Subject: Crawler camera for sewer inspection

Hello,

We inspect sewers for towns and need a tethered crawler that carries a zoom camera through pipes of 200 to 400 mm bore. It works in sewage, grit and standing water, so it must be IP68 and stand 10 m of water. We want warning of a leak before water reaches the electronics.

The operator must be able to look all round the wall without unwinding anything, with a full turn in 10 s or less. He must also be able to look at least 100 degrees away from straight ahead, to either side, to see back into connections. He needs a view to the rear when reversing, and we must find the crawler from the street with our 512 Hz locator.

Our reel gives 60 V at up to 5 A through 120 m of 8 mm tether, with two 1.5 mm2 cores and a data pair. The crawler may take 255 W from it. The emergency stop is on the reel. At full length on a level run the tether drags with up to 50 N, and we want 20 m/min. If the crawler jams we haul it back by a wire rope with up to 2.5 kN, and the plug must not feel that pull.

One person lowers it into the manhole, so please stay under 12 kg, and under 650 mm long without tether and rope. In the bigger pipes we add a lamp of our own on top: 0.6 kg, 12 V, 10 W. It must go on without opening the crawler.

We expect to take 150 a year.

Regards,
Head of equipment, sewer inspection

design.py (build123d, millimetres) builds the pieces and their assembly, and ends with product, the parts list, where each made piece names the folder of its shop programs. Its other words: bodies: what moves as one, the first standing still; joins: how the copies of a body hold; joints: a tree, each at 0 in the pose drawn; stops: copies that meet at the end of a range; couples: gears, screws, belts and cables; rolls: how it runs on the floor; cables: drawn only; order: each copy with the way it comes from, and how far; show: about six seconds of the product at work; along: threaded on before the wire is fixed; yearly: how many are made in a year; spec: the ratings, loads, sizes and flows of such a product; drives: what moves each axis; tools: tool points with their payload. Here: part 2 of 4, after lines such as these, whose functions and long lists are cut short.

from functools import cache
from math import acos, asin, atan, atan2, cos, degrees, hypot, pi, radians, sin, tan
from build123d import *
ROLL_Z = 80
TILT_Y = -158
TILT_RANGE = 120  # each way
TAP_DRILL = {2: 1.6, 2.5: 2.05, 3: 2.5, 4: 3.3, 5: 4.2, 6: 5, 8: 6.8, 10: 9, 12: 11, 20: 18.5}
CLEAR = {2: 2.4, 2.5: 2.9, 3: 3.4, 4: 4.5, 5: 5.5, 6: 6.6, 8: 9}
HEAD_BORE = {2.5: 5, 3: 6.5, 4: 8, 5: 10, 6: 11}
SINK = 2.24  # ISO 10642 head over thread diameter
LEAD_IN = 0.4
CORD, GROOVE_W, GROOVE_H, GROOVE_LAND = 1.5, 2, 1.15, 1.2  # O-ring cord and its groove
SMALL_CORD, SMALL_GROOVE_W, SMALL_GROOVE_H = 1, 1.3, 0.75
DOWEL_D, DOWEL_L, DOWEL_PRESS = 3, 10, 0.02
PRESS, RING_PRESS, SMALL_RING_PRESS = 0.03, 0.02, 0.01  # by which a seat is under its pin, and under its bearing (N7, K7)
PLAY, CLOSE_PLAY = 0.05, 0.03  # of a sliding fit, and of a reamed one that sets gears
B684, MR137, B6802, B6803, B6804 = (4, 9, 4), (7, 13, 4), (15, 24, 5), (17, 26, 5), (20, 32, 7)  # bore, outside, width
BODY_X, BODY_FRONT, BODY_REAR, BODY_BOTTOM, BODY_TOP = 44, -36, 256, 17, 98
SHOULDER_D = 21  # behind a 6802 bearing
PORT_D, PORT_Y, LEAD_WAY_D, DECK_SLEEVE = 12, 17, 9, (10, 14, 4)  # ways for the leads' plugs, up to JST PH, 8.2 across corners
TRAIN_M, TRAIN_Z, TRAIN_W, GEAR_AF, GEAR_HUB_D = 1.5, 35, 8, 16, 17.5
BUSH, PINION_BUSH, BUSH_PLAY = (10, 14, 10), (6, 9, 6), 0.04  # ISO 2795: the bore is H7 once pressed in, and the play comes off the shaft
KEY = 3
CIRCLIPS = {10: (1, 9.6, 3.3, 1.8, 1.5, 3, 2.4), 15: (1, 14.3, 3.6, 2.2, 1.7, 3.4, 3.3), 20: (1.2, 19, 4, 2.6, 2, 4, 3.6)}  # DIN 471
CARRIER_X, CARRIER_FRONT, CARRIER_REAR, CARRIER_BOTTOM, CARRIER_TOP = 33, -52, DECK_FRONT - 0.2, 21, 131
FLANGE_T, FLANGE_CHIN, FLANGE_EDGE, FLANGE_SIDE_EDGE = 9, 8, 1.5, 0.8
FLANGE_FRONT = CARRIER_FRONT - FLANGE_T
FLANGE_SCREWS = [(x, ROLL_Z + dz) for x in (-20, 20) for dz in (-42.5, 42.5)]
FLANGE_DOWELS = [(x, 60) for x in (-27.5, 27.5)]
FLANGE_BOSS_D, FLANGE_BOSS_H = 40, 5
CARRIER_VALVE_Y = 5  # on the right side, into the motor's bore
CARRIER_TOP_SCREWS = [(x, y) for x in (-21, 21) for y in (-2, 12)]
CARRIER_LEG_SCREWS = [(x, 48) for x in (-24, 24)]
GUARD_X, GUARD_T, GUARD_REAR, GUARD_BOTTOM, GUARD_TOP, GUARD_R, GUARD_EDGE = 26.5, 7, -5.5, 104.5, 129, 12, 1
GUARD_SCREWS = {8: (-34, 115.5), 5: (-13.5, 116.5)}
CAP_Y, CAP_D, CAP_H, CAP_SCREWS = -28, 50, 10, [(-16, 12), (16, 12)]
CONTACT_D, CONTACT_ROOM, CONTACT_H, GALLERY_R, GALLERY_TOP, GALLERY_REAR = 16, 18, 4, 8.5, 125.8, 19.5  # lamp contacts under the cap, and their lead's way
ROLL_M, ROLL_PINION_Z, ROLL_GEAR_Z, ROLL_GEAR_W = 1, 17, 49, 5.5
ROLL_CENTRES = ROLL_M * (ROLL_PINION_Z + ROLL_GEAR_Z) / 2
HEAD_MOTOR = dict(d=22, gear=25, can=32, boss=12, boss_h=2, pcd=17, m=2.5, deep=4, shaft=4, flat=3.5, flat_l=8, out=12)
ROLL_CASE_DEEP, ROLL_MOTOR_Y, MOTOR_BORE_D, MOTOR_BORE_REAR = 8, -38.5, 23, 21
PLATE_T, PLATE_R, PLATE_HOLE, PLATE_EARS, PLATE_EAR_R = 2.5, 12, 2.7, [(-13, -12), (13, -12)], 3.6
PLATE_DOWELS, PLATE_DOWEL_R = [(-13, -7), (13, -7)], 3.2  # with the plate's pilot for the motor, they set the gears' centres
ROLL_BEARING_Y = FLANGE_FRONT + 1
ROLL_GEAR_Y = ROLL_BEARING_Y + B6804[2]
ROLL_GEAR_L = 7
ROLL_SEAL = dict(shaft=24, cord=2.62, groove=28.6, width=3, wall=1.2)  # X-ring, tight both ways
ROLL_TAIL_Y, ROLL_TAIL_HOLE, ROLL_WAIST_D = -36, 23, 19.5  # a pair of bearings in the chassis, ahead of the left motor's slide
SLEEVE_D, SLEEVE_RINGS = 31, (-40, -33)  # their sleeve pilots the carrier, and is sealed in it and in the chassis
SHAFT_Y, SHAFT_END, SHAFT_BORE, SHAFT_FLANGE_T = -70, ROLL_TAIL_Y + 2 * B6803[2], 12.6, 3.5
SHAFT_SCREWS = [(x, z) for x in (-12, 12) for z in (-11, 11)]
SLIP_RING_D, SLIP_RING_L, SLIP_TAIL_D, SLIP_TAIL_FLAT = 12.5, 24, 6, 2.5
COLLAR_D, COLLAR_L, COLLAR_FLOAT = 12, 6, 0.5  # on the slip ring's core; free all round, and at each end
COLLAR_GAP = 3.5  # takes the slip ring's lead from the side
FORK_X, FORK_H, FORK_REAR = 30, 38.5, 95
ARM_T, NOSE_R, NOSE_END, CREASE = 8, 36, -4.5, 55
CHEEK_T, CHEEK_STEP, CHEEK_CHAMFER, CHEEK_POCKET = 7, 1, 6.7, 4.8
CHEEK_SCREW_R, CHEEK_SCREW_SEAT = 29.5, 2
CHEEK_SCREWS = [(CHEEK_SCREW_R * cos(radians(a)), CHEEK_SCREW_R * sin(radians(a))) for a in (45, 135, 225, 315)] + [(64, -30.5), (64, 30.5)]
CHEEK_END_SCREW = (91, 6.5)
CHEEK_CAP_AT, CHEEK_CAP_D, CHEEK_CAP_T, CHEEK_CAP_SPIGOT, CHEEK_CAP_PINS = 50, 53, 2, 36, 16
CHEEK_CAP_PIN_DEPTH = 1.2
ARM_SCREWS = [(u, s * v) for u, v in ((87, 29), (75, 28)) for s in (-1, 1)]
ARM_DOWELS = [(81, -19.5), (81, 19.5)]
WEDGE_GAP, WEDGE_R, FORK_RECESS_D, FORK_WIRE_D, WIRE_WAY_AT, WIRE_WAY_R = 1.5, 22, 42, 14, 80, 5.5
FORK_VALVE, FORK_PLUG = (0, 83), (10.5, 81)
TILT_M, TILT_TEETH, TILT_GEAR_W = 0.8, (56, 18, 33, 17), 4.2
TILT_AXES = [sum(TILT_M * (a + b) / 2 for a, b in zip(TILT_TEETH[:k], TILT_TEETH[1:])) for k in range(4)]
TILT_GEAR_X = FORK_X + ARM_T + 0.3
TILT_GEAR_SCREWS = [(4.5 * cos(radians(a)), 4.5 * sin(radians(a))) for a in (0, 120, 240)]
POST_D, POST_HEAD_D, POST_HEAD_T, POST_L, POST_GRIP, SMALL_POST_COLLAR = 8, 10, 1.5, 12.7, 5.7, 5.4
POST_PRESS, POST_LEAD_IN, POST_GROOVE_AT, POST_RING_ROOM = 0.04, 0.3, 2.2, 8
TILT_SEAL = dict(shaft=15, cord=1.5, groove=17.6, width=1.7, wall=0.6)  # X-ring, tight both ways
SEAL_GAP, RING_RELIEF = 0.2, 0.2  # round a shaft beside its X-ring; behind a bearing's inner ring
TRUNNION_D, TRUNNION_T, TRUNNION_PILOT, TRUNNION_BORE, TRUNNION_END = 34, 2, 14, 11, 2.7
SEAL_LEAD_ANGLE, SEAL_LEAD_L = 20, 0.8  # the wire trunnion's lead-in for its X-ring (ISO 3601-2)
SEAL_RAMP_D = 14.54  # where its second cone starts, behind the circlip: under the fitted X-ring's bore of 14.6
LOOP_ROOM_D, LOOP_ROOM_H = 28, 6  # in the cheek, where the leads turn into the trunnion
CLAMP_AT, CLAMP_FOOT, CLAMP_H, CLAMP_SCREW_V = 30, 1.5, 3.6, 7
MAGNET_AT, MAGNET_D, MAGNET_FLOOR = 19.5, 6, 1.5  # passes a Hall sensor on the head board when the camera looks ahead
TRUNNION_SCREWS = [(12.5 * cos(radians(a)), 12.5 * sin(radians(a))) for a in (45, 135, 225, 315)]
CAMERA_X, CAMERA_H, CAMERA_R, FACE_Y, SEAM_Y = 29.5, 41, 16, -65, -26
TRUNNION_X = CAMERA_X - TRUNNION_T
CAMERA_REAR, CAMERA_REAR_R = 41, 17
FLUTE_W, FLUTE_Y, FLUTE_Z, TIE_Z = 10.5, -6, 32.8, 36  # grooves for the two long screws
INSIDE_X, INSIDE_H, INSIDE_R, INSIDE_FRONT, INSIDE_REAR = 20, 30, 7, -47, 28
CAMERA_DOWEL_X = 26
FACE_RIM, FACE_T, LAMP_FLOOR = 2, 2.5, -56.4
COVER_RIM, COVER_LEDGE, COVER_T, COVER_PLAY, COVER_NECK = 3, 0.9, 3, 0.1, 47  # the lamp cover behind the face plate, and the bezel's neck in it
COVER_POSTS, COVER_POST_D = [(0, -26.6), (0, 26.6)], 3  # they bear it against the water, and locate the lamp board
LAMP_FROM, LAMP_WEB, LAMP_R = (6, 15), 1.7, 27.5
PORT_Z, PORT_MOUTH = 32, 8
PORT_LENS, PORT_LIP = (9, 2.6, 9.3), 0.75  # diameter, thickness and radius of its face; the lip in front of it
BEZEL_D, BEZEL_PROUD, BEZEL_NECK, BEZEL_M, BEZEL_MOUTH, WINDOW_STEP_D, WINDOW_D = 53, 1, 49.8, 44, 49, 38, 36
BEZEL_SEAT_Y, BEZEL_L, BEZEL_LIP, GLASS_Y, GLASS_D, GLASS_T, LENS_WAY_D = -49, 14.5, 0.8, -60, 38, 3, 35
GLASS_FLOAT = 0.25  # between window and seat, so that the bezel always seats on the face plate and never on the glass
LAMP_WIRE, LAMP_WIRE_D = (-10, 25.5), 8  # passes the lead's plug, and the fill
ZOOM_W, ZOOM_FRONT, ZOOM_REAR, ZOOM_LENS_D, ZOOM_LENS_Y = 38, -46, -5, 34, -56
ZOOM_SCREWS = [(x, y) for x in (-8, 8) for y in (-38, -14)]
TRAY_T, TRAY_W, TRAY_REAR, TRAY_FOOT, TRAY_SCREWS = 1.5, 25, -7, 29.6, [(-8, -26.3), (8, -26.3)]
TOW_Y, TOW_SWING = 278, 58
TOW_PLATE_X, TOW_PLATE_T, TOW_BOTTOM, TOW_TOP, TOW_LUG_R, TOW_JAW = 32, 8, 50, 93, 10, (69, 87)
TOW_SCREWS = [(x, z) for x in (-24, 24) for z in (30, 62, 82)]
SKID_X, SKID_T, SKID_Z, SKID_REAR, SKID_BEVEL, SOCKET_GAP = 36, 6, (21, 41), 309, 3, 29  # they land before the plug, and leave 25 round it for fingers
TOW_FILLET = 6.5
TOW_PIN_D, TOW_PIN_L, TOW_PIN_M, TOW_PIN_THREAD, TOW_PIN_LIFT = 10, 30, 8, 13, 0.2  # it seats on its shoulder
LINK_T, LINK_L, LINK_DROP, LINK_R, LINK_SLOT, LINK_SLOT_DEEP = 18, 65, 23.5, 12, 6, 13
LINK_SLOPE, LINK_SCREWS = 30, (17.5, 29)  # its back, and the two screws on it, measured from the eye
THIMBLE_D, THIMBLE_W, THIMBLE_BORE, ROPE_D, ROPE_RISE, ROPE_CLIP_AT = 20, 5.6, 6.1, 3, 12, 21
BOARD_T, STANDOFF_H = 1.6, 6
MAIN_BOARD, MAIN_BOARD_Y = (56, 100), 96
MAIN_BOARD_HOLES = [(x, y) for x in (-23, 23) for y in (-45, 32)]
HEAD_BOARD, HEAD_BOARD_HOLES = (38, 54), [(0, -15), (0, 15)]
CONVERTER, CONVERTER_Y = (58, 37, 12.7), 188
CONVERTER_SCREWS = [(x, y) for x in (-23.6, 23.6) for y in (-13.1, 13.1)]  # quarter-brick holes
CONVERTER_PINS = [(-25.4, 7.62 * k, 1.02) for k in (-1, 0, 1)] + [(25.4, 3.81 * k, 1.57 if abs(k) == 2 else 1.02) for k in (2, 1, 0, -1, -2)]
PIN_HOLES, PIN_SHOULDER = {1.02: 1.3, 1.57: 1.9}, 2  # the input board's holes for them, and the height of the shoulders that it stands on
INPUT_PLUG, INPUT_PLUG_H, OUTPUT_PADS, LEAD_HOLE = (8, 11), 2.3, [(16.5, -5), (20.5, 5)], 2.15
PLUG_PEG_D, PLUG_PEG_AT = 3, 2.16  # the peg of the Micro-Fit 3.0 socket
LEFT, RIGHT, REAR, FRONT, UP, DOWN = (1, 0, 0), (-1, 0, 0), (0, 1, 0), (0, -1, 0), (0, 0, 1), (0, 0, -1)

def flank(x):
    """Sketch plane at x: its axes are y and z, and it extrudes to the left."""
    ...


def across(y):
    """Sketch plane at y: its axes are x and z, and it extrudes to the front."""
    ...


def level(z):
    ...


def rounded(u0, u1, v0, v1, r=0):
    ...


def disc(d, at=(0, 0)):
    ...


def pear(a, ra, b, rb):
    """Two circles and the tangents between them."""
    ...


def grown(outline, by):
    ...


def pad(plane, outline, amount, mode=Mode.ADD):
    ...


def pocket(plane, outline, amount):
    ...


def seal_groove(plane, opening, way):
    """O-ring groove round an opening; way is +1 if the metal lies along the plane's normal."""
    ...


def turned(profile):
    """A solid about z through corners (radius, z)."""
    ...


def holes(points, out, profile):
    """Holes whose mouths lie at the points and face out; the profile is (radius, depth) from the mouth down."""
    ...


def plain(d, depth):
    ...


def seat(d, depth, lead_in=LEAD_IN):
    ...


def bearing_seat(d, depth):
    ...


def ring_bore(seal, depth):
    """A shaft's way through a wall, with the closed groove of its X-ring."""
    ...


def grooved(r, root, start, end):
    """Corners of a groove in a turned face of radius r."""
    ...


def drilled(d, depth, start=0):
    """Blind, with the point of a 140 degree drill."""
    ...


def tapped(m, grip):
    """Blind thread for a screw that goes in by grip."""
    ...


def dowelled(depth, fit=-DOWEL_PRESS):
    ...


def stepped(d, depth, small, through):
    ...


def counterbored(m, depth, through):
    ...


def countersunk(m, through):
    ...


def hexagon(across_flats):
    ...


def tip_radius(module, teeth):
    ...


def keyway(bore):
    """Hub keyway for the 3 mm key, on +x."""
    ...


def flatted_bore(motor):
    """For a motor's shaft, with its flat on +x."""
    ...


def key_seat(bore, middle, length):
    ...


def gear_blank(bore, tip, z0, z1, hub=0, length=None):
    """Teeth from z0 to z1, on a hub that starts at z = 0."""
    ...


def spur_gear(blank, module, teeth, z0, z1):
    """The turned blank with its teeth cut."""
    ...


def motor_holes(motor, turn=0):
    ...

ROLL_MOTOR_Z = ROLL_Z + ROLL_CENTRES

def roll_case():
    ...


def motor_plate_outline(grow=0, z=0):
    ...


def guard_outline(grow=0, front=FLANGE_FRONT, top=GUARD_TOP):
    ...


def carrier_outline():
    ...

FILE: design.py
def make_carrier():
    floor = CARRIER_FRONT + ROLL_CASE_DEEP
    with BuildPart() as carrier:
        pad(flank(-CARRIER_X), carrier_outline(), 2 * CARRIER_X)
        for s, out in ((1, LEFT), (-1, RIGHT)):
            pocket(flank(s * GUARD_X), guard_outline(0.2, top=CARRIER_TOP + 1), s * GUARD_T)
            for m, (y, z) in GUARD_SCREWS.items():
                holes([(s * GUARD_X, y, z)], out, tapped(m, 16 - GUARD_T))
        holes([(x, y, CARRIER_TOP) for x, y in CARRIER_TOP_SCREWS], UP, counterbored(4, 4.5, CARRIER_TOP - BODY_TOP))
        holes([(x, CAP_Y + y, CARRIER_TOP) for x, y in CAP_SCREWS], UP, tapped(3, 6))
        # Front: gear case, bearing sleeve, motor bore and the lamp lead's gallery
        pocket(across(floor), roll_case(), ROLL_CASE_DEEP)
        seal_groove(across(CARRIER_FRONT), roll_case(), -1)
        pocket(across(ROLL_MOTOR_Y), motor_plate_outline(0.4, ROLL_MOTOR_Z), ROLL_MOTOR_Y - floor)
        holes([(0, floor, ROLL_Z)], FRONT, seat(SLEEVE_D, BODY_FRONT - floor, 0.8))
        holes([(0, ROLL_MOTOR_Y, ROLL_MOTOR_Z)], FRONT, plain(MOTOR_BORE_D, MOTOR_BORE_REAR - ROLL_MOTOR_Y))
        pocket(across(GALLERY_REAR), gallery(), GALLERY_REAR - floor)
        holes([(x, ROLL_MOTOR_Y, ROLL_MOTOR_Z + z) for x, z in PLATE_EARS], FRONT, tapped(3, 5.5))
        holes([(x, ROLL_MOTOR_Y, ROLL_MOTOR_Z + z) for x, z in PLATE_DOWELS], FRONT, dowelled(DOWEL_L / 2))
        holes([(x, CARRIER_FRONT, z) for x, z in FLANGE_SCREWS], FRONT, tapped(4, 7.5))
        holes([(x, CARRIER_FRONT, z) for x, z in FLANGE_DOWELS], FRONT, dowelled(DOWEL_L / 2))
        holes([(x, CARRIER_FRONT, z) for x, z in CARRIER_LEG_SCREWS], FRONT, counterbored(4, 4.5, BODY_FRONT - CARRIER_FRONT))
        # Fill valve, and ways for the leads
        holes([(-CARRIER_X, CARRIER_VALVE_Y, ROLL_MOTOR_Z)], RIGHT, stepped(6, 8, TAP_DRILL[6], CARRIER_X))
        holes([(0, PORT_Y, BODY_TOP)], DOWN, plain(PORT_D, ROLL_CENTRES / 3))
        holes([(0, CAP_Y, CARRIER_TOP)], UP, stepped(CONTACT_D + 0.1, 1, LEAD_WAY_D, CARRIER_TOP - GALLERY_TOP + 2))
        seal_groove(level(CARRIER_TOP), disc(CONTACT_ROOM, (0, CAP_Y)), -1)
    return carrier.part


def gallery():
    return pear((0, ROLL_MOTOR_Z), MOTOR_BORE_D / 2, (0, GALLERY_TOP - GALLERY_R), GALLERY_R)


def sleeve_profile():
    """From the floor of the carrier's gear case rearward."""
    front = CARRIER_FRONT + ROLL_CASE_DEEP
    r, bore, seat_r, shoulder, end = (SLEEVE_D - PLAY) / 2, ROLL_TAIL_HOLE / 2, (B6803[1] - SMALL_RING_PRESS) / 2, ROLL_TAIL_Y - front, SHAFT_END - front
    grooves = [corner for y in SLEEVE_RINGS for corner in grooved(r, SLEEVE_D / 2 - GROOVE_H, y - front - GROOVE_W / 2, y - front + GROOVE_W / 2)]
    return [(bore, 0), (r, 0), *grooves, (r, end - LEAD_IN), (r - LEAD_IN, end), (seat_r + LEAD_IN, end), (seat_r, end - LEAD_IN), (seat_r, shoulder), (bore, shoulder)]


def make_bearing_sleeve():
    with BuildPart() as sleeve:
        add(turned(sleeve_profile()))
    return sleeve.part


def flange_outline():
    with BuildSketch() as sketch:
        add(rounded(-CARRIER_X, CARRIER_X, CARRIER_BOTTOM, GUARD_BOTTOM - 0.2))
        add(rounded(-GUARD_X, GUARD_X, CARRIER_BOTTOM, CARRIER_TOP))
    return sketch.sketch


def flange_side():
    with BuildSketch() as sketch:
        add(rounded(FLANGE_FRONT, CARRIER_FRONT, CARRIER_BOTTOM, CARRIER_TOP))
        chamfer(sketch.vertices().sort_by_distance((FLANGE_FRONT, CARRIER_BOTTOM, 0))[0], FLANGE_CHIN)
        chamfer(sketch.vertices().sort_by_distance((FLANGE_FRONT, CARRIER_TOP, 0))[0], FLANGE_EDGE)
    return sketch.sketch


def make_head_flange():
    nose, bearing = FLANGE_FRONT - FLANGE_BOSS_H, CARRIER_FRONT - ROLL_BEARING_Y
    with BuildPart() as flange:
        pad(across(CARRIER_FRONT), flange_outline(), FLANGE_T)
        chamfer(flange.edges().group_by(Axis.Y)[0], FLANGE_SIDE_EDGE)
        pad(flank(-CARRIER_X), flange_side(), 2 * CARRIER_X, Mode.INTERSECT)
        holes([(x, FLANGE_FRONT, z) for x, z in FLANGE_SCREWS], FRONT, counterbored(4, 4.5, FLANGE_T))
        # Seal boss, front bearing and dowels
        pad(across(FLANGE_FRONT), disc(FLANGE_BOSS_D, (0, ROLL_Z)), FLANGE_BOSS_H)
        holes([(0, nose, ROLL_Z)], FRONT, ring_bore(ROLL_SEAL, FLANGE_T))
        holes([(0, CARRIER_FRONT, ROLL_Z)], REAR, bearing_seat(B6804[1], bearing) + [(B6804[1] / 2 - 1.5, bearing), (B6804[1] / 2 - 1.5, bearing + 2 * RING_RELIEF)])
        holes([(x, CARRIER_FRONT, z) for x, z in FLANGE_DOWELS], REAR, dowelled(DOWEL_L / 2, CLOSE_PLAY))
    return flange.part


def guard_plate(side):
    with BuildPart() as plate:
        pad(flank(side * GUARD_X), guard_outline(), side * GUARD_T)
        fillet(plate.edges().group_by(Axis.X)[-1 if side > 0 else 0], GUARD_EDGE)
        for m, (y, z) in GUARD_SCREWS.items():
            holes([(side * (GUARD_X + GUARD_T), y, z)], (side, 0, 0), countersunk(m, GUARD_T))
    return plate.part


def make_left_guard_plate():
    return guard_plate(1)


def make_right_guard_plate():
    return guard_plate(-1)


CAP_PROFILE = [(0, CAP_H), (CAP_D / 2 - 0.6, CAP_H), (CAP_D / 2, CAP_H - 0.6), (CAP_D / 2, 0),
               (CONTACT_ROOM / 2, 0), (CONTACT_ROOM / 2, CONTACT_H), (0, CONTACT_H)]  # recess


def make_lamp_port_cap():
    with BuildPart() as cap:
        add(turned(CAP_PROFILE))
        holes([(x, y, CAP_H) for x, y in CAP_SCREWS], UP, counterbored(3, 4, CAP_H))
    return cap.part


def make_roll_motor_plate():
    with BuildPart() as plate:
        pad(Plane.XY, motor_plate_outline(), PLATE_T)
        holes([(0, 0, 0)], DOWN, seat(HEAD_MOTOR["boss"] + CLOSE_PLAY, PLATE_T, 0.3))
        holes([(u, v, 0) for u, v in PLATE_DOWELS], DOWN, seat(DOWEL_D + CLOSE_PLAY, PLATE_T, 0.3))
        holes([(u, v, PLATE_T) for u, v in motor_holes(HEAD_MOTOR)], UP, plain(PLATE_HOLE, PLATE_T))
        holes([(u, v, PLATE_T) for u, v in PLATE_EARS], UP, plain(CLEAR[3], PLATE_T))
    return plate.part


ROLL_KEY = (ROLL_GEAR_Y + ROLL_GEAR_L / 2 - SHAFT_Y, 6)  # middle and length


def roll_shaft_profile():
    """From the flange's face rearward."""
    flange, seal, journal, tail, bore = FORK_RECESS_D / 2 - PLAY / 2, ROLL_SEAL["shaft"] / 2, B6804[0] / 2, B6803[0] / 2, SHAFT_BORE / 2
    shoulder, clip, step, end = (y - SHAFT_Y for y in (ROLL_BEARING_Y, ROLL_GEAR_Y + ROLL_GEAR_L, ROLL_TAIL_Y, SHAFT_END))
    groove, waist = CIRCLIPS[20][1] / 2, ROLL_WAIST_D / 2
    return [(bore, LEAD_IN), (bore + LEAD_IN, 0), (flange - LEAD_IN, 0), (flange, LEAD_IN), (flange, SHAFT_FLANGE_T), (seal, SHAFT_FLANGE_T), (seal, shoulder - 1.4),
            (seal - 0.8, shoulder), (journal, shoulder), *grooved(journal, groove, clip, clip + 1.3), (journal, clip + 3), (waist, clip + 3.5), (waist, step), (tail, step),
            (tail, end - LEAD_IN), (tail - LEAD_IN, end), (bore, end)]


def make_roll_shaft():
    with BuildPart() as shaft:
        add(turned(roll_shaft_profile()))
        holes([(u, v, SHAFT_FLANGE_T) for u, v in SHAFT_SCREWS], UP, countersunk(3, SHAFT_FLANGE_T))
        extrude(key_seat(B6804[0], *ROLL_KEY), amount=KEY, mode=Mode.SUBTRACT)
    return shaft.part


def slip_tail_section(play=0):
    """With its flat on +x."""
    return disc(SLIP_TAIL_D + play) - rounded(SLIP_TAIL_FLAT + play / 2, SLIP_TAIL_D, -SLIP_TAIL_D, SLIP_TAIL_D)


COLLAR_PROFILE = [(SLIP_TAIL_FLAT, 0), (COLLAR_D / 2, 0), (COLLAR_D / 2, COLLAR_L - LEAD_IN), (COLLAR_D / 2 - LEAD_IN, COLLAR_L), (SLIP_TAIL_FLAT, COLLAR_L)]


def make_slip_ring_collar():
    """Open at one side, since the lead has its plug on, and bonded on the core's stub.
    Its screw goes in from the motor room when the head is home, and passes the bearings when the head is drawn out."""
    with BuildPart() as collar:
        add(turned(COLLAR_PROFILE))
        pocket(Plane.XY, slip_tail_section(PLAY), COLLAR_L)
        pocket(Plane.XY, rounded(-COLLAR_D, 0, -COLLAR_GAP / 2, COLLAR_GAP / 2), COLLAR_L)
        holes([(COLLAR_D / 2, 0, COLLAR_L / 2)], LEFT, plain(2, COLLAR_D / 2))
    return collar.part


ROLL_GEAR_TEETH = (ROLL_GEAR_L - ROLL_GEAR_W, ROLL_GEAR_L)
ROLL_GEAR_BLANK = gear_blank(B6804[0] + 0.02, tip_radius(ROLL_M, ROLL_GEAR_Z), *ROLL_GEAR_TEETH, hub=23.8)
ROLL_PINION_HUB, ROLL_PINION_HUB_D, ROLL_PINION_SCREW = 4.5, 12, 2.5
ROLL_PINION_RELIEF = (4.2, 1.2)  # over the round of the motor's shaft
ROLL_PINION_TEETH = (ROLL_PINION_HUB, ROLL_PINION_HUB + ROLL_GEAR_W)
ROLL_PINION_BLANK = [(1.5, 0), (ROLL_PINION_HUB_D / 2, 0), (ROLL_PINION_HUB_D / 2, ROLL_PINION_HUB), *((tip_radius(ROLL_M, ROLL_PINION_Z), z) for z in ROLL_PINION_TEETH),
                     (1.5, ROLL_PINION_TEETH[1])]


def make_roll_gear():
    with BuildPart() as gear:
        add(spur_gear(ROLL_GEAR_BLANK, ROLL_M, ROLL_GEAR_Z, *ROLL_GEAR_TEETH))
        pocket(Plane.XY, keyway(B6804[0]), ROLL_GEAR_L)
    return gear.part


def make_roll_pinion():
    with BuildPart() as gear:
        add(spur_gear(ROLL_PINION_BLANK, ROLL_M, ROLL_PINION_Z, *ROLL_PINION_TEETH))
        pocket(Plane.XY, flatted_bore(HEAD_MOTOR), ROLL_PINION_TEETH[1])
        holes([(0, 0, 0)], DOWN, plain(*ROLL_PINION_RELIEF))
        holes([(ROLL_PINION_HUB_D / 2, 0, ROLL_PINION_SCREW)], LEFT, plain(3, ROLL_PINION_HUB_D / 2))
    return gear.part


# ---------------------------------------------------------------- fork and tilt axis


def wedge_outline():
    """The base from the side: its front clears the camera at both ends of the tilt."""
    lean = radians(TILT_RANGE - 90)
    rear_of = lambda v: (CAMERA_H + WEDGE_GAP + v * sin(lean)) / cos(lean)
    with BuildSketch() as sketch:
        Polygon((rear_of(0), 0), (rear_of(FORK_H), -FORK_H), (FORK_REAR, -FORK_H), (FORK_REAR, FORK_H), (rear_of(FORK_H), FORK_H), align=None)
        fillet(sketch.vertices().sort_by(Axis.X)[0], WEDGE_R)
    return sketch.sketch


def motor_way():
    return pear((TILT_AXES[3], 0), MOTOR_BORE_D / 2, (WIRE_WAY_AT, 0), WIRE_WAY_R)


FORK_FLOOR = SHAFT_Y - TILT_Y


def make_fork_base():
    with BuildPart() as base:
        pad(flank(-FORK_X), wedge_outline(), 2 * FORK_X)
        holes([(*FORK_PLUG, FORK_H)], UP, plain(10, 3.5) + [(r, depth + 3.5) for r, depth in tapped(5, 6)])
        holes([(*FORK_VALVE, FORK_H)], UP, stepped(6, 8, TAP_DRILL[6], FORK_H))
        # Motor and wires across the base; the arms' and the roll shaft's seats
        pocket(flank(-FORK_X), motor_way(), 2 * FORK_X)
        for s, out in ((1, LEFT), (-1, RIGHT)):
            seal_groove(flank(s * FORK_X), motor_way(), -s)
            holes([(s * FORK_X, u, v) for u, v in ARM_SCREWS], out, tapped(4, 8))
            holes([(s * FORK_X, u, v) for u, v in ARM_DOWELS], out, dowelled(DOWEL_L / 2))
        deep = FORK_REAR - FORK_FLOOR
        holes([(0, FORK_REAR, 0)], REAR, seat(FORK_RECESS_D, deep) + [(FORK_WIRE_D / 2, deep), (FORK_WIRE_D / 2, FORK_REAR - WIRE_WAY_AT + 3)])
        seal_groove(across(FORK_FLOOR), disc(FORK_WIRE_D), 1)
        holes([(x, FORK_FLOOR, z) for x, z in SHAFT_SCREWS], REAR, tapped(3, 4.5))
    return base.part


def cheek_outline(inset=0):
    nose = NOSE_R - inset
    corner = (NOSE_END, (nose**2 - NOSE_END**2) ** 0.5)
    half = [corner, (CREASE, FORK_H - inset), (FORK_REAR, FORK_H - inset)]
    with BuildSketch() as sketch:
        with BuildLine():
            ThreePointArc(corner, (-nose, 0), (corner[0], -corner[1]))
            Polyline(*half, *((u, -v) for u, v in half[::-1]))
        make_face()
    return sketch.sketch


@cache
def cheek_room():
    with BuildSketch() as sketch:
        Circle(tip_radius(TILT_M, TILT_TEETH[0]) + 0.6)
        with Locations((CHEEK_CAP_AT, 0)):
            Circle(CHEEK_CAP_SPIGOT / 2 + 0.5)
        SlotCenterPoint((WIRE_WAY_AT / 2, 0), (WIRE_WAY_AT - 7, 0), 24)
        fillet([v for v in sketch.vertices() if abs(abs(v.Y) - 12) < 0.01 and v.X < TILT_AXES[3]], 4.5)
    return sketch.sketch


def cheek_rim(part):
    """Edges of the outer face, all but the rear one."""
    return [e for e in part.edges().group_by(Axis.Z)[-1] if e.center().X < FORK_REAR - 1]


def wire_slot():
    return rounded(TILT_AXES[3] - 7, WIRE_WAY_AT + 4.8, -4.5, 4.5, 4)


CLAMP_SCREWS = [(CLAMP_AT, s * CLAMP_SCREW_V) for s in (-1, 1)]


def fork_arm(driving):
    """Origin on the tilt axis, in the inner face; x points to the rear."""
    posts = TILT_AXES[1:3] if driving else TILT_AXES[2:3]
    with BuildPart() as arm:
        pad(Plane.XY, cheek_outline(), ARM_T)
        chamfer(cheek_rim(arm), CHEEK_STEP)
        # Bearing, seal, posts and screws under the cover
        holes([(0, 0, ARM_T)], UP, bearing_seat(*B6802[1:]) + [(SHOULDER_D / 2, B6802[2]), (SHOULDER_D / 2, B6802[2] + RING_RELIEF)])
        holes([(0, 0, 0)], DOWN, ring_bore(TILT_SEAL, ARM_T))
        seal_groove(level(ARM_T), cheek_room(), -1)
        holes([(u, 0, 0) for u in posts], DOWN, plain(POST_HEAD_D + 0.2,
                                                      POST_HEAD_T) + [(r, POST_HEAD_T + depth) for r, depth in seat(POST_D, ARM_T - POST_HEAD_T, POST_LEAD_IN)])
        holes([(u, v, ARM_T) for u, v in CHEEK_SCREWS], UP, plain(3, ARM_T))
        holes([(*CHEEK_END_SCREW, ARM_T)], UP, plain(4, ARM_T))
        holes([(u, v, ARM_T) for u, v in ARM_SCREWS], UP, countersunk(4, ARM_T))
        holes([(u, v, ARM_T) for u, v in ARM_DOWELS], UP, plain(DOWEL_D + 0.1, ARM_T))
        if driving:
            holes([(TILT_AXES[3], 0, 0)], DOWN, seat(HEAD_MOTOR["boss"] + 0.1, 2.2) + [(4.5, 2.2), (4.5, ARM_T)])
            holes([(TILT_AXES[3] + u, v, ARM_T) for u, v in motor_holes(HEAD_MOTOR, 45)], UP, counterbored(2.5, 3.5, ARM_T))
        else:
            pocket(Plane.XY, wire_slot(), ARM_T)
            holes([(MAGNET_AT, 0, ARM_T)], UP, plain(MAGNET_D + 0.1, ARM_T - MAGNET_FLOOR))
            holes([(u, v, ARM_T) for u, v in CLAMP_SCREWS], UP, tapped(3, 3.5))
    return arm.part


def make_drive_arm():
    return fork_arm(True)


def make_wire_arm():
    return fork_arm(False)


def make_cheek_cover():
    with BuildPart() as cover:
        pad(Plane.XY, cheek_outline(CHEEK_STEP), CHEEK_T)
        chamfer(cheek_rim(cover), CHEEK_CHAMFER)
        holes([(u, v, CHEEK_T) for u, v in CHEEK_SCREWS], UP, counterbored(3, CHEEK_T - CHEEK_SCREW_SEAT, CHEEK_T))
        holes([(*CHEEK_END_SCREW, CHEEK_T)], UP, plain(CLEAR[4], CHEEK_T))
        # Room for gears or wires, and the cap's seat
        pocket(Plane.XY, cheek_room(), CHEEK_POCKET)
        pocket(Plane.XY, disc(LOOP_ROOM_D), LOOP_ROOM_H)
        holes([(CHEEK_CAP_AT, 0, CHEEK_T)], UP, stepped(CHEEK_CAP_SPIGOT + 2 * GROOVE_W, GROOVE_H, CHEEK_CAP_SPIGOT, CHEEK_T))
    return cover.part


POST_RING_TOP = POST_L + GROOVE_H - ARM_T - CHEEK_T  # recess for the O-ring round the cap's screw
CHEEK_CAP_PROFILE = [(CLEAR[4] / 2, POST_RING_TOP), (POST_RING_ROOM / 2, POST_RING_TOP), (POST_RING_ROOM / 2, -2),
                     (CHEEK_CAP_SPIGOT / 2 - 0.4, -2), (CHEEK_CAP_SPIGOT / 2 - PLAY, -1.6), (CHEEK_CAP_SPIGOT / 2 - PLAY, 0), (CHEEK_CAP_D / 2, 0),
                     (CHEEK_CAP_D / 2, 0.4), (CHEEK_CAP_D / 2 - 1.6, CHEEK_CAP_T), *((r, CHEEK_CAP_T - depth) for r, depth in countersunk(4, 0)[:2])]


def make_cheek_cap():
    with BuildPart() as cap:
        add(turned(CHEEK_CAP_PROFILE))
        holes([(u, 0, CHEEK_CAP_T) for u in (-CHEEK_CAP_PINS, CHEEK_CAP_PINS)], UP, drilled(3, CHEEK_CAP_PIN_DEPTH))  # for a pin spanner
    return cap.part


POST_SHANK, POST_GROOVE = (POST_D + POST_PRESS) / 2, POST_D / 2 - SMALL_GROOVE_H


def post_profile(journal, collar):
    """Pressed into the arm from inside; the bearing's inner ring stops on the collar."""
    shoulder = TILT_GEAR_X - FORK_X
    return [(0, 0), (POST_HEAD_D / 2, 0), (POST_HEAD_D / 2, POST_HEAD_T), (POST_SHANK, POST_HEAD_T),
            *grooved(POST_SHANK, POST_GROOVE, POST_GROOVE_AT, POST_GROOVE_AT + SMALL_GROOVE_W), (POST_SHANK, ARM_T - 0.5),
            *dict.fromkeys([((POST_D - PLAY) / 2, ARM_T), (collar / 2, ARM_T)]), (collar / 2, shoulder), (journal / 2, shoulder),
            (journal / 2, POST_L - POST_LEAD_IN), (journal / 2 - POST_LEAD_IN, POST_L), (0, POST_L)]


POST_PROFILE, SMALL_POST_PROFILE = post_profile(MR137[0], POST_D - PLAY), post_profile(B684[0], SMALL_POST_COLLAR)


def make_idler_post():
    with BuildPart() as post:
        add(turned(POST_PROFILE))
        holes([(0, 0, POST_L)], UP, tapped(4, POST_GRIP))
    return post.part


def make_small_idler_post():
    with BuildPart() as post:
        add(turned(SMALL_POST_PROFILE))
    return post.part


TILT_GEAR_TEETH, TILT_IDLER_TEETH = (0.3, 0.3 + TILT_GEAR_W), (0, TILT_GEAR_W)
TILT_GEAR_RECESS = 1
TILT_GEAR_BLANK = [(0, TILT_GEAR_RECESS), (B6802[0] / 2 + 0.02, TILT_GEAR_RECESS), (B6802[0] / 2 + 0.02, 0), (GEAR_HUB_D / 2, 0), (GEAR_HUB_D / 2, 0.3),
                   *((tip_radius(TILT_M, TILT_TEETH[0]), z) for z in TILT_GEAR_TEETH), (0, TILT_GEAR_TEETH[1])]
TILT_IDLER_BLANKS = {k: gear_blank(bearing[1] - SMALL_RING_PRESS, tip_radius(TILT_M, TILT_TEETH[k]), *TILT_IDLER_TEETH) for k, bearing in ((1, B684), (2, MR137))}
TILT_PINION_X = FORK_X + HEAD_MOTOR["out"] - HEAD_MOTOR["flat_l"]
TILT_PINION_TEETH = (TILT_GEAR_X - TILT_PINION_X, TILT_GEAR_X - TILT_PINION_X + TILT_GEAR_W)
TILT_PINION_BLANK = [(1.5, 0), (4, 0), (4, TILT_PINION_TEETH[0]), *((tip_radius(TILT_M, TILT_TEETH[3]), z) for z in TILT_PINION_TEETH), (1.5, TILT_PINION_TEETH[1])]


def make_tilt_gear():
    with BuildPart() as gear:
        add(spur_gear(TILT_GEAR_BLANK, TILT_M, TILT_TEETH[0], *TILT_GEAR_TEETH))
        holes([(u, v, TILT_GEAR_TEETH[1]) for u, v in TILT_GEAR_SCREWS], UP, countersunk(3, TILT_GEAR_TEETH[1] - TILT_GEAR_RECESS))
    return gear.part


def make_small_tilt_idler():
    return spur_gear(TILT_IDLER_BLANKS[1], TILT_M, TILT_TEETH[1], *TILT_IDLER_TEETH)


def make_large_tilt_idler():
    return spur_gear(TILT_IDLER_BLANKS[2], TILT_M, TILT_TEETH[2], *TILT_IDLER_TEETH)


def make_tilt_pinion():
    with BuildPart() as gear:
        add(spur_gear(TILT_PINION_BLANK, TILT_M, TILT_TEETH[3], *TILT_PINION_TEETH))
        pocket(Plane.XY, flatted_bore(HEAD_MOTOR), TILT_PINION_TEETH[1])
    return gear.part


TRUNNION_L = FORK_X + ARM_T - TRUNNION_X  # to the bearing's outer face

SEAL_SLOPE = tan(radians(SEAL_LEAD_ANGLE))


def trunnion_profile(hollow):
    r, pilot, bore = B6802[0] / 2, TRUNNION_PILOT / 2 - PLAY / 2, TRUNNION_BORE / 2 * hollow
    inner = [(bore, -3), (pilot - LEAD_IN, -3), (pilot, LEAD_IN - 3), (pilot, 0), (TRUNNION_D / 2, 0), (TRUNNION_D / 2, TRUNNION_T), (r, TRUNNION_T)]
    if not hollow:
        return inner + [(r, TRUNNION_L + TILT_GEAR_RECESS - LEAD_IN), (r - LEAD_IN, TRUNNION_L + TILT_GEAR_RECESS), (0, TRUNNION_L + TILT_GEAR_RECESS)]
    # One cone leads the greased X-ring on at the end, and one out of the circlip's groove; the circlip bears on the full outer flank
    groove, foot, end = CIRCLIPS[15][1] / 2, SEAL_RAMP_D / 2, TRUNNION_L + TRUNNION_END
    return inner + [(r, TRUNNION_L - (r - foot) / SEAL_SLOPE), (foot, TRUNNION_L), (groove, TRUNNION_L), (groove, TRUNNION_L + 1.1), (r, TRUNNION_L + 1.1),
                    (r, end - SEAL_LEAD_L), (r - SEAL_LEAD_L * SEAL_SLOPE, end), (bore + LEAD_IN, end), (bore, end - LEAD_IN)]


def trunnion(hollow):
    with BuildPart() as pin:
        add(turned(trunnion_profile(hollow)))
        holes([(u, v, TRUNNION_T) for u, v in TRUNNION_SCREWS], UP, countersunk(3, TRUNNION_T))
        if not hollow:
            holes([(u, v, TRUNNION_L + TILT_GEAR_RECESS) for u, v in TILT_GEAR_SCREWS], UP, tapped(3, 4.5))
    return pin.part


def make_drive_trunnion():
    return trunnion(False)


def make_wire_trunnion():
    return trunnion(True)


# ---------------------------------------------------------------- camera


def camera_section(inset=0):
    return rounded(inset - CAMERA_X, CAMERA_X - inset, inset - CAMERA_H, CAMERA_H - inset, CAMERA_R - inset)


def camera_room():
    return rounded(-INSIDE_X, INSIDE_X, -INSIDE_H, INSIDE_H, INSIDE_R)


def camera_side():
    with BuildSketch() as sketch:
        add(rounded(SEAM_Y, CAMERA_REAR, -CAMERA_H, CAMERA_H))
        fillet(sketch.vertices().group_by(Axis.X)[-1], CAMERA_REAR_R)
    return sketch.sketch


def flute():
    return rounded(-FLUTE_W / 2, FLUTE_W / 2, FLUTE_Y, 2 * CAMERA_H, 2.4)  # round corners


def make_camera_housing():
    with BuildPart() as housing:
        pad(across(CAMERA_REAR + 1), camera_section(), CAMERA_REAR + 2 - SEAM_Y)
        pad(flank(-CAMERA_X - 1), camera_side(), 2 * CAMERA_X + 2, Mode.INTERSECT)
        for s in (1, -1):
            pocket(level(s * FLUTE_Z), flute(), s * CAMERA_H)
        holes([(0, SEAM_Y, s * TIE_Z) for s in (1, -1)], FRONT, plain(CLEAR[3], FLUTE_Y - SEAM_Y))
        # Room, seal, dowels, board posts and the trunnions' seats
        pocket(across(INSIDE_REAR), camera_room(), INSIDE_REAR - SEAM_Y)
        seal_groove(across(SEAM_Y), camera_room(), -1)
        holes([(s * CAMERA_DOWEL_X, SEAM_Y, 0) for s in (1, -1)], FRONT, dowelled(DOWEL_L / 2))
        holes([(x, INSIDE_REAR, z) for x, z in HEAD_BOARD_HOLES], FRONT, tapped(3, 6))
        for s, out in ((1, LEFT), (-1, RIGHT)):
            holes([(s * CAMERA_X, 0, 0)], out, plain(TRUNNION_D + 0.5, TRUNNION_T))
            holes([(s * TRUNNION_X, 0, 0)], out, seat(TRUNNION_PILOT, TRUNNION_X - INSIDE_X))
            seal_groove(flank(s * TRUNNION_X), disc(TRUNNION_PILOT), -s)
            holes([(s * TRUNNION_X, u, v) for u, v in TRUNNION_SCREWS], out, tapped(3, 4))
    return housing.part


# Bore for the bezel, as (radius, y): M44 x 1 with its relief, the floor under the window's seat, and the way for the lens
BEZEL_BORE = [(BEZEL_M / 2, LAMP_FLOOR), (BEZEL_M / 2, BEZEL_SEAT_Y - 2), (BEZEL_M / 2 + 0.2, BEZEL_SEAT_Y - 2), (BEZEL_M / 2 + 0.2, BEZEL_SEAT_Y),
              (LENS_WAY_D / 2, BEZEL_SEAT_Y), (LENS_WAY_D / 2, INSIDE_FRONT)]


COVER_SEAT_Y = FACE_Y + FACE_T + COVER_T + COVER_PLAY


def make_camera_front():
    with BuildPart() as front:
        pad(across(SEAM_Y), camera_section(), SEAM_Y - FACE_Y)
        chamfer(front.edges().group_by(Axis.Y)[0], 1)
        chamfer(front.edges().group_by(Axis.Y)[-1], 0.3)
        pocket(across(FACE_Y), camera_section(FACE_RIM), -FACE_T)
        chamfer(front.faces().sort_by(Axis.Y)[0].inner_wires()[0].edges(), 0.3)
        # Lamp cover's seat and posts, lamp room, bezel thread, camera room and screws
        pocket(across(FACE_Y), camera_section(COVER_RIM), FACE_Y - COVER_SEAT_Y)
        chamfer(front.faces().filter_by(Plane.XZ).sort_by(Axis.Y)[1].inner_wires()[0].edges(), 0.3)
        pocket(across(FACE_Y), camera_section(COVER_RIM + COVER_LEDGE), FACE_Y - LAMP_FLOOR)
        for post in COVER_POSTS:
            pad(across(LAMP_FLOOR), disc(COVER_POST_D, post), LAMP_FLOOR - COVER_SEAT_Y)
        holes([(0, LAMP_FLOOR, 0)], FRONT, [(r, y - LAMP_FLOOR) for r, y in BEZEL_BORE])
        pocket(across(SEAM_Y), camera_room(), SEAM_Y - INSIDE_FRONT)
        holes([(LAMP_WIRE[0], LAMP_FLOOR, LAMP_WIRE[1])], FRONT, plain(LAMP_WIRE_D, INSIDE_FRONT - LAMP_FLOOR))
        holes([(x, INSIDE_FRONT, z) for x, z in TRAY_SCREWS], REAR, tapped(3, 4.5))
        holes([(0, SEAM_Y, s * TIE_Z) for s in (1, -1)], REAR, tapped(3, 5))
        holes([(s * CAMERA_DOWEL_X, SEAM_Y, 0) for s in (1, -1)], REAR, drilled(DOWEL_D + 0.1, DOWEL_L / 2 + 1))
    return front.part


def lamp_openings():
    with BuildSketch() as sketch:
        add(camera_section(FACE_RIM + LAMP_WEB))
        add(rounded(LAMP_FROM[0], CAMERA_H, LAMP_FROM[1], CAMERA_H), mode=Mode.INTERSECT)
        Circle(LAMP_R, mode=Mode.SUBTRACT)
        fillet([v for v in sketch.vertices() if min(v.X - LAMP_FROM[0], v.Y - LAMP_FROM[1]) < 0.01], 0.9)
        mirror(about=Plane.YZ)
        mirror(about=Plane.XZ)
    return sketch.sketch


def make_face_plate():
    """The bezel clamps it on its ledge; it holds the lamp cover and the lenses in against the fill."""
    with BuildPart() as plate:
        pad(Plane.XY, camera_section(FACE_RIM + PLAY), FACE_T)
        pocket(Plane.XY, lamp_openings(), FACE_T)
        holes([(0, s * PORT_Z, 0) for s in (1, -1)], DOWN, stepped(PORT_LENS[0] + 2 * PLAY, FACE_T - PORT_LIP, PORT_MOUTH, FACE_T))
        holes([(0, 0, 0)], DOWN, plain(BEZEL_NECK + 2 * PLAY, FACE_T))
    return plate.part


COVER_GROOVE = ((COVER_T - SMALL_GROOVE_W) / 2, (COVER_T + SMALL_GROOVE_W) / 2)


def make_lamp_cover():
    """One pane in front of all the lamps, with an O-ring round its edge and the bezel's in its bore."""
    with BuildPart() as cover:
        pad(Plane.XY, camera_section(COVER_RIM + COVER_PLAY), COVER_T)
        # Bore and groove
        holes([(0, 0, COVER_T)], UP, seat(COVER_NECK + 2 * PLAY, COVER_T))
        pocket(level(COVER_GROOVE[0]), camera_section() - camera_section(COVER_RIM + SMALL_GROOVE_H), SMALL_GROOVE_W)
    return cover.part


# Grooves of the bezel's two O-rings, as (root's radius, rear, front)
NECK_GROOVE = (COVER_NECK / 2 + PLAY - SMALL_GROOVE_H, *(z - FACE_T - COVER_T for z in COVER_GROOVE))
GLASS_GROOVE = (GLASS_D / 2 + SMALL_GROOVE_H, *(FACE_Y - GLASS_Y - (GLASS_T + s * SMALL_GROOVE_W) / 2 for s in (1, -1)))


def bezel_profile():
    """From the camera's face forward."""
    neck, pilot, bore, glass, shoulder, step = COVER_NECK / 2, BEZEL_NECK / 2, GLASS_D / 2 + PLAY, FACE_Y - GLASS_Y, FACE_Y - COVER_SEAT_Y, 0.2 - FACE_T
    return [(bore + LEAD_IN, -BEZEL_L), (BEZEL_M / 2 - 0.6, -BEZEL_L), (BEZEL_M / 2, 0.6 - BEZEL_L), (BEZEL_M / 2, shoulder), (neck - 0.3, shoulder), (neck, shoulder + 0.3),
            *grooved(neck, *NECK_GROOVE), (neck, step), (pilot - 0.3, step), (pilot, step + 0.3), (pilot, 0),
            (BEZEL_D / 2, 0), (BEZEL_D / 2, BEZEL_PROUD - 0.4), (BEZEL_D / 2 - 0.4, BEZEL_PROUD), (BEZEL_MOUTH / 2, BEZEL_PROUD),
            (WINDOW_STEP_D / 2, glass + BEZEL_LIP), (WINDOW_D / 2, glass + BEZEL_LIP), (WINDOW_D / 2, glass), (bore, glass), *grooved(bore, *GLASS_GROOVE)[::-1],
            (bore, LEAD_IN - BEZEL_L)]


def make_bezel():
    """Screwed home, and out again for a new window, with a rubber cone pressed into its mouth."""
    with BuildPart() as bezel:
        add(turned(bezel_profile()))
    return bezel.part


WINDOW_SEAT_L = BEZEL_SEAT_Y - GLASS_Y - GLASS_T - GLASS_FLOAT
WINDOW_SEAT_PROFILE = [(LENS_WAY_D / 2, 0), (GLASS_D / 2, 0), (GLASS_D / 2, WINDOW_SEAT_L - 0.3), (GLASS_D / 2 - 0.3, WINDOW_SEAT_L), (LENS_WAY_D / 2, WINDOW_SEAT_L)]


def make_window_seat():
    """Behind the window: it takes the water's pressure and knocks into the camera's front."""
    with BuildPart() as ring:
        add(turned(WINDOW_SEAT_PROFILE))
    return ring.part


def make_camera_tray():
    top, bend = -ZOOM_W / 2, 2 * TRAY_T
    with BuildPart() as tray:
        with BuildSketch(flank(-TRAY_W / 2)) as side:
            Polygon((INSIDE_FRONT, -TRAY_FOOT), (INSIDE_FRONT + TRAY_T, -TRAY_FOOT), (INSIDE_FRONT + TRAY_T, top - TRAY_T), (TRAY_REAR, top - TRAY_T), (TRAY_REAR, top),
                    (INSIDE_FRONT, top), align=None)
            fillet(side.vertices().sort_by_distance((INSIDE_FRONT, top, 0))[0], bend)
            fillet(side.vertices().sort_by_distance((INSIDE_FRONT + TRAY_T, top - TRAY_T, 0))[0], bend - TRAY_T)
        extrude(amount=TRAY_W)
        holes([(x, y, top) for x, y in ZOOM_SCREWS], UP, plain(CLEAR[2], TRAY_T))
        holes([(x, INSIDE_FRONT, z) for x, z in TRAY_SCREWS], FRONT, plain(CLEAR[3], TRAY_T))
    return tray.part


# ---------------------------------------------------------------- boards


def bare_board(size, screws, hole=3.2):
    with BuildPart() as board:
        pad(Plane.XY, rounded(-size[0] / 2, size[0] / 2, -size[1] / 2, size[1] / 2, BOARD_R), BOARD_T)
        holes([(x, y, BOARD_T) for x, y in screws], UP, plain(hole, BOARD_T))
    return board.part


BOARD_R, LAMP_BOARD_INSET, LAMP_BOARD_HOLE = 4, COVER_RIM + COVER_LEDGE + 0.3, BEZEL_M + 0.8


def make_main_board():
    return bare_board(MAIN_BOARD, MAIN_BOARD_HOLES)


def make_head_board():
    return bare_board(HEAD_BOARD, HEAD_BOARD_HOLES)


def make_input_board():
    """Soldered on the converter's pins; the converter's screws go in through it."""
    with BuildPart() as board:
        add(bare_board(CONVERTER[:2], CONVERTER_SCREWS, HEAD_BORE[3]))
        for x, y, d in CONVERTER_PINS:
            holes([(x, y, BOARD_T)], UP, plain(PIN_HOLES[d], BOARD_T))
        holes([(x, y, BOARD_T) for x, y in OUTPUT_PADS], UP, plain(LEAD_HOLE, BOARD_T))
        holes([(INPUT_PLUG[0], INPUT_PLUG[1] + PLUG_PEG_AT, BOARD_T)], UP, plain(PLUG_PEG_D, BOARD_T))
    return board.part


def make_lamp_board():
    with BuildPart() as board:
        pad(Plane.XY, camera_section(LAMP_BOARD_INSET) - disc(LAMP_BOARD_HOLE), BOARD_T)
        holes([(x, y, BOARD_T) for x, y in COVER_POSTS], UP, plain(COVER_POST_D + 0.4, BOARD_T))
    return board.part


# ---------------------------------------------------------------- tail


def tow_lug():
    with BuildSketch() as sketch:
        add(rounded(-TOW_PLATE_X, TOW_PLATE_X, BODY_REAR, BODY_REAR + TOW_PLATE_T))
        add(rounded(-TOW_LUG_R, TOW_LUG_R, BODY_REAR, TOW_Y))
        add(disc(2 * TOW_LUG_R, (0, TOW_Y)))
        fillet([v for v in sketch.vertices() if abs(v.X) < TOW_PLATE_X - 1 and abs(v.Y - BODY_REAR - TOW_PLATE_T) < 0.01], TOW_FILLET)
    return sketch.sketch


def tow_plate():
    """It reaches down on each side of the tether's socket, and out to the skids."""
    with BuildSketch() as sketch:
        add(rounded(-TOW_PLATE_X, TOW_PLATE_X, SKID_Z[0], TOW_TOP))
        add(rounded(-SKID_X - SKID_T, SKID_X + SKID_T, *SKID_Z))
        add(rounded(-SOCKET_GAP / 2, SOCKET_GAP / 2, 0, TOW_BOTTOM, TOW_FILLET), mode=Mode.SUBTRACT)
        fillet([v for v in sketch.vertices() if abs(abs(v.X) - TOW_PLATE_X) + abs(v.Y - SKID_Z[1]) < 0.01], TOW_FILLET)
    return sketch.sketch


def skid_outline():
    with BuildSketch() as sketch:
        add(rounded(BODY_REAR, SKID_REAR, *SKID_Z))
        chamfer(sketch.vertices().group_by(Axis.X)[-1].sort_by(Axis.Y)[0], SKID_BEVEL)
    return sketch.sketch


def make_tow_bracket():
    plate = BODY_REAR + TOW_PLATE_T
    with BuildPart() as bracket:
        pad(level(TOW_BOTTOM), tow_lug(), TOW_TOP - TOW_BOTTOM)
        pad(across(plate), tow_plate(), TOW_PLATE_T)
        for s in (1, -1):
            pad(flank(s * SKID_X), skid_outline(), s * SKID_T)
        pocket(across(plate), rounded(-TOW_PLATE_X, TOW_PLATE_X, *TOW_JAW), -4 * TOW_LUG_R)
        holes([(0, TOW_Y, TOW_TOP)], UP, stepped(TOW_PIN_D, TOW_PIN_L - TOW_PIN_LIFT, TOW_PIN_M, TOW_TOP - TOW_BOTTOM))
        holes([(x, plate, z) for x, z in TOW_SCREWS], REAR, countersunk(6, TOW_PLATE_T))
    return bracket.part


LINK_H = TOW_JAW[1] - TOW_JAW[0] - 0.4


def link_outline():
    on_eye = lambda angle: (LINK_L + LINK_R * cos(radians(angle)), LINK_R * sin(radians(angle)) - LINK_DROP)
    back, knee_z = on_eye(90 - LINK_SLOPE), LINK_H / 2 - 1
    knee = (back[0] - (knee_z - back[1]) / tan(radians(LINK_SLOPE)), knee_z)
    with BuildSketch() as sketch:
        with BuildLine():
            Polyline(back, knee, (14, LINK_H / 2), (-TOW_LUG_R, LINK_H / 2), (-TOW_LUG_R, -LINK_H / 2), (14, -LINK_H / 2), on_eye(-120))
            ThreePointArc(on_eye(-120), on_eye(-30), back)
        make_face()
        fillet(sketch.vertices().sort_by_distance((14, -LINK_H / 2, 0))[0], 6)
    return sketch.sketch


LINK_EYE = Pos(LINK_L, 0, -LINK_DROP) * Rot(0, LINK_SLOPE, 0)  # x runs down the slope
LINK_SCREW_SEATS = [LINK_EYE * Pos(-u, 0, LINK_R) for u in LINK_SCREWS]


def make_tow_link():
    """Origin on the pivot; x points to the rope's end."""
    with BuildPart() as link:
        pad(across(LINK_T / 2), link_outline(), LINK_T)
        chamfer(link.edges().group_by(Axis.Y)[0] + link.edges().group_by(Axis.Y)[-1], 1)
        pocket(Plane(LINK_EYE).offset(2 * LINK_R), rounded(-LINK_SLOT_DEEP, 2 * LINK_R, -LINK_SLOT / 2, LINK_SLOT / 2), -4 * LINK_R)
        holes([place.position for place in LINK_SCREW_SEATS], Plane(LINK_EYE).z_dir, tapped(4, 6))
        holes([(LINK_L, -LINK_T / 2, -LINK_DROP)], FRONT, stepped(HEAD_BORE[6], 2, THIMBLE_BORE, LINK_T / 2))
        holes([(LINK_L, LINK_T / 2, -LINK_DROP)], REAR, plain(6, LINK_T / 2))
        holes([(0, 0, LINK_H / 2)], UP, plain(TOW_PIN_D + 0.1, LINK_H))
    return link.part


THIMBLE_PROFILE = [(THIMBLE_BORE / 2, 0), (THIMBLE_D / 2, 0), (THIMBLE_D / 2, THIMBLE_W), (THIMBLE_BORE / 2, THIMBLE_W)]


def make_thimble():
    with BuildPart() as thimble:
        add(turned(THIMBLE_PROFILE))
        with BuildSketch(Plane.XZ):
            with Locations((THIMBLE_D / 2, THIMBLE_W / 2)):
                Circle(ROPE_D / 2)
        revolve(axis=Axis.Z, mode=Mode.SUBTRACT)
    return thimble.part


# ---------------------------------------------------------------- bought parts

HEX_KEY = {2: 1.5, 2.5: 2, 3: 2.5, 4: 3, 5: 4, 6: 5, 8: 6}
SMALL_KEY = {2.5: 1.5, 3: 2, 4: 2.5, 5: 3, 6: 4, 8: 5}
CAP_HEAD = {2: 3.8, 2.5: 4.5, 3: 5.5, 4: 7, 5: 8.5, 6: 10}
BUTTON_HEAD = {2.5: 4.7, 3: 5.7, 4: 7.6, 5: 9.5, 8: 14}


def shank(m, length):
    return [(0, -length), (0.38 * m, -length), (m / 2, 0.12 * m - length)]


@cache
def cap_screw(m, length):
    r = CAP_HEAD[m] / 2
    with BuildPart() as screw:
        add(turned([*shank(m, length), (m / 2, 0), (r, 0), (r, 0.9 * m), (0.9 * r, m), (0, m)]))
        pocket(level(m), hexagon(HEX_KEY[m]), -0.55 * m)
    return screw.part


@cache
def button_screw(m, length):
    r, high = BUTTON_HEAD[m] / 2, 0.55 * m
    with BuildPart() as screw:
        with BuildSketch(Plane.XZ):
            with BuildLine():
                Polyline((0.45 * r, high), (0, high), *shank(m, length), (m / 2, 0), (r, 0), (r, 0.15 * high))
                SagittaArc((0.45 * r, high), (r, 0.15 * high), 0.12 * high)
            make_face()
        revolve(axis=Axis.Z)
        pocket(level(high), hexagon(SMALL_KEY[m]), -0.6 * high)
    return screw.part


@cache
def sunk_screw(m, length):
    with BuildPart() as screw:
        add(turned([*shank(m, length), (m / 2, (1 - SINK) * m / 2), (SINK * m / 2, 0), (0, 0)]))
        pocket(Plane.XY, hexagon(SMALL_KEY[m]), -0.44 * m)
    return screw.part


@cache
def set_screw(m, length):
    with BuildPart() as screw:
        add(turned([*shank(m, length), (m / 2, 0), (0, 0)]))
        pocket(Plane.XY, hexagon(m / 2), -0.39 * length)
    return screw.part


def make_tow_pin():
    with BuildPart() as screw:
        r = TOW_PIN_D / 2 - 0.02
        add(turned([*shank(TOW_PIN_M, TOW_PIN_L + TOW_PIN_THREAD), (TOW_PIN_M / 2, -TOW_PIN_L), (r, -TOW_PIN_L), (r, 0), (8, 0), (8, 6.4), (7.4, 7), (0, 7)]))
        pocket(level(7), hexagon(5), -4)
    return screw.part


@cache
def dowel(d, length):
    return turned([(0, 0), (0.4 * d, 0), (d / 2, 0.1 * d), (d / 2, length - 0.1 * d), (0.4 * d, length), (0, length)])


def make_magnet():
    r, edge = MAGNET_D / 2, 0.15
    return turned([(0, 0), (r - edge, 0), (r, edge), (r, MAGNET_D - edge), (r - edge, MAGNET_D), (0, MAGNET_D)])


def tube(bore, outside, length, edge=0.3):
    return turned([(bore / 2, 0), (outside / 2 - edge, 0), (outside / 2, edge), (outside / 2, length - edge), (outside / 2 - edge, length), (bore / 2, length)])


@cache
def inner_ring(bore, outside, width):
    ring = bore / 2 + 0.16 * (outside - bore)
    return turned([(bore / 2, 0), (ring, 0), (ring, width), (bore / 2, width)])


@cache
def outer_ring(bore, outside, width):
    """With its balls and shields."""
    return tube(bore + 0.32 * (outside - bore) + 0.4, outside, width)


@cache
def twin_lip_seal(shaft, outside, width):
    """One sprung lip faces the water and one the housing's air, with grease between them."""
    room = (outside - shaft) / 2
    half = [(1, 0.08), (0.9, 0), (0.74, 0), (0.72, 0.42), (0.4, 0.42), (0.45, 0.06), (0.25, 0.03), (-0.03, 0.17), (0.2, 0.45)]
    return turned([(shaft / 2 + a * room, b * width) for a, b in half + [(a, 1 - b) for a, b in half[::-1]]])


def x_ring(seal):
    """About the middle of its groove; z = 0 is the mouth of the shaft's way."""
    cord = seal["cord"]
    with BuildPart() as ring:
        with BuildSketch(Plane.XZ):
            with Locations(((seal["shaft"] + seal["groove"]) / 4, seal["wall"] + seal["width"] / 2)):
                Rectangle(0.76 * cord, 0.76 * cord)
                with GridLocations(0.6 * cord, 0.6 * cord, 2, 2):
                    Circle(0.2 * cord)
        revolve(axis=Axis.Z)
    return ring.part


@cache
def o_ring(bore, cord=CORD):
    with BuildPart() as ring:
        Torus((bore + cord) / 2, cord / 2)
    return ring.part


def cord_path(opening):
    return grown(opening, GROOVE_LAND + GROOVE_W / 2).outer_wire()


def ring_along(path, cord):
    with BuildPart() as ring:
        with BuildSketch(Plane(path @ 0, z_dir=path % 0)):
            Circle(cord / 2)
        sweep(path=path)
    return ring.part


def cord_ring(opening):
    """An O-ring as it lies in the groove round an opening."""
    return ring_along(cord_path(opening), CORD)


def face_seal_path():
    return camera_section(COVER_RIM + SMALL_GROOVE_H / 2).face().outer_wire()


@cache
def circlip(shaft):
    thick, groove, lug, back, hole, wide, gap = CIRCLIPS[shaft]
    inner, side = groove / 2, gap / 2 + wide / 2
    with BuildPart() as ring:
        with BuildSketch():
            with Locations((0, 0.2 * back)):
                Circle(inner + 0.8 * back)
            with Locations((-side, -0.6 * inner), (side, -0.6 * inner)):
                Rectangle(wide, inner + lug, align=(Align.CENTER, Align.MAX))
            Circle(inner + lug, mode=Mode.INTERSECT)
            Circle(inner, mode=Mode.SUBTRACT)
            Rectangle(gap, inner + 2 * lug, align=(Align.CENTER, Align.MAX), mode=Mode.SUBTRACT)
            down = ((inner + lug - hole) ** 2 - side**2) ** 0.5
            with Locations((-side, -down), (side, -down)):
                Circle(hole / 2, mode=Mode.SUBTRACT)
        extrude(amount=thick)
    return ring.part


def shaft_key(bore, middle, length):
    with BuildPart() as key:
        extrude(key_seat(bore, middle, length), amount=KEY)
    return key.part


def gear_motor(motor):
    """Gearbox and motor behind z = 0."""
    r, gear, end = motor["d"] / 2, -motor["gear"], -motor["gear"] - motor["can"]
    with BuildPart() as case:
        add(turned([(0, motor["boss_h"]), (motor["boss"] / 2, motor["boss_h"]), (motor["boss"] / 2, 0), (r - 0.4, 0), (r, -0.4), (r, gear + 0.4), (r - 0.4, gear),
                    (r - 0.1, gear - 0.4), (r - 0.1, end + 7), (r - 0.6, end + 7), (r - 0.6, end + 0.5), (r - 1.1, end), (0, end)]))
        holes([(u, v, 0) for u, v in motor_holes(motor)], UP, plain(motor["m"], motor["deep"]))
        holes([(0, 0, motor["boss_h"])], UP, plain(motor["shaft"] + 0.2, motor["boss_h"] + motor["deep"]))
    return case.part


def motor_shaft(motor):
    r = motor["shaft"] / 2
    with BuildPart() as shaft:
        add(turned([(0, -motor["deep"]), (r, -motor["deep"]), (r, motor["out"] - 0.3), (r - 0.3, motor["out"]), (0, motor["out"])]))
        pocket(level(motor["out"]), rounded(motor["flat"] - r, 2 * r, -r, r), -motor["flat_l"])
        if "journal" in motor:
            tip, end = (PINION_BUSH[0] - BUSH_PLAY) / 2, motor["out"] + motor["journal"]
            add(turned([(0, motor["out"]), (tip, motor["out"]), (tip, end - LEAD_IN), (tip - LEAD_IN, end), (0, end)]))
    return shaft.part
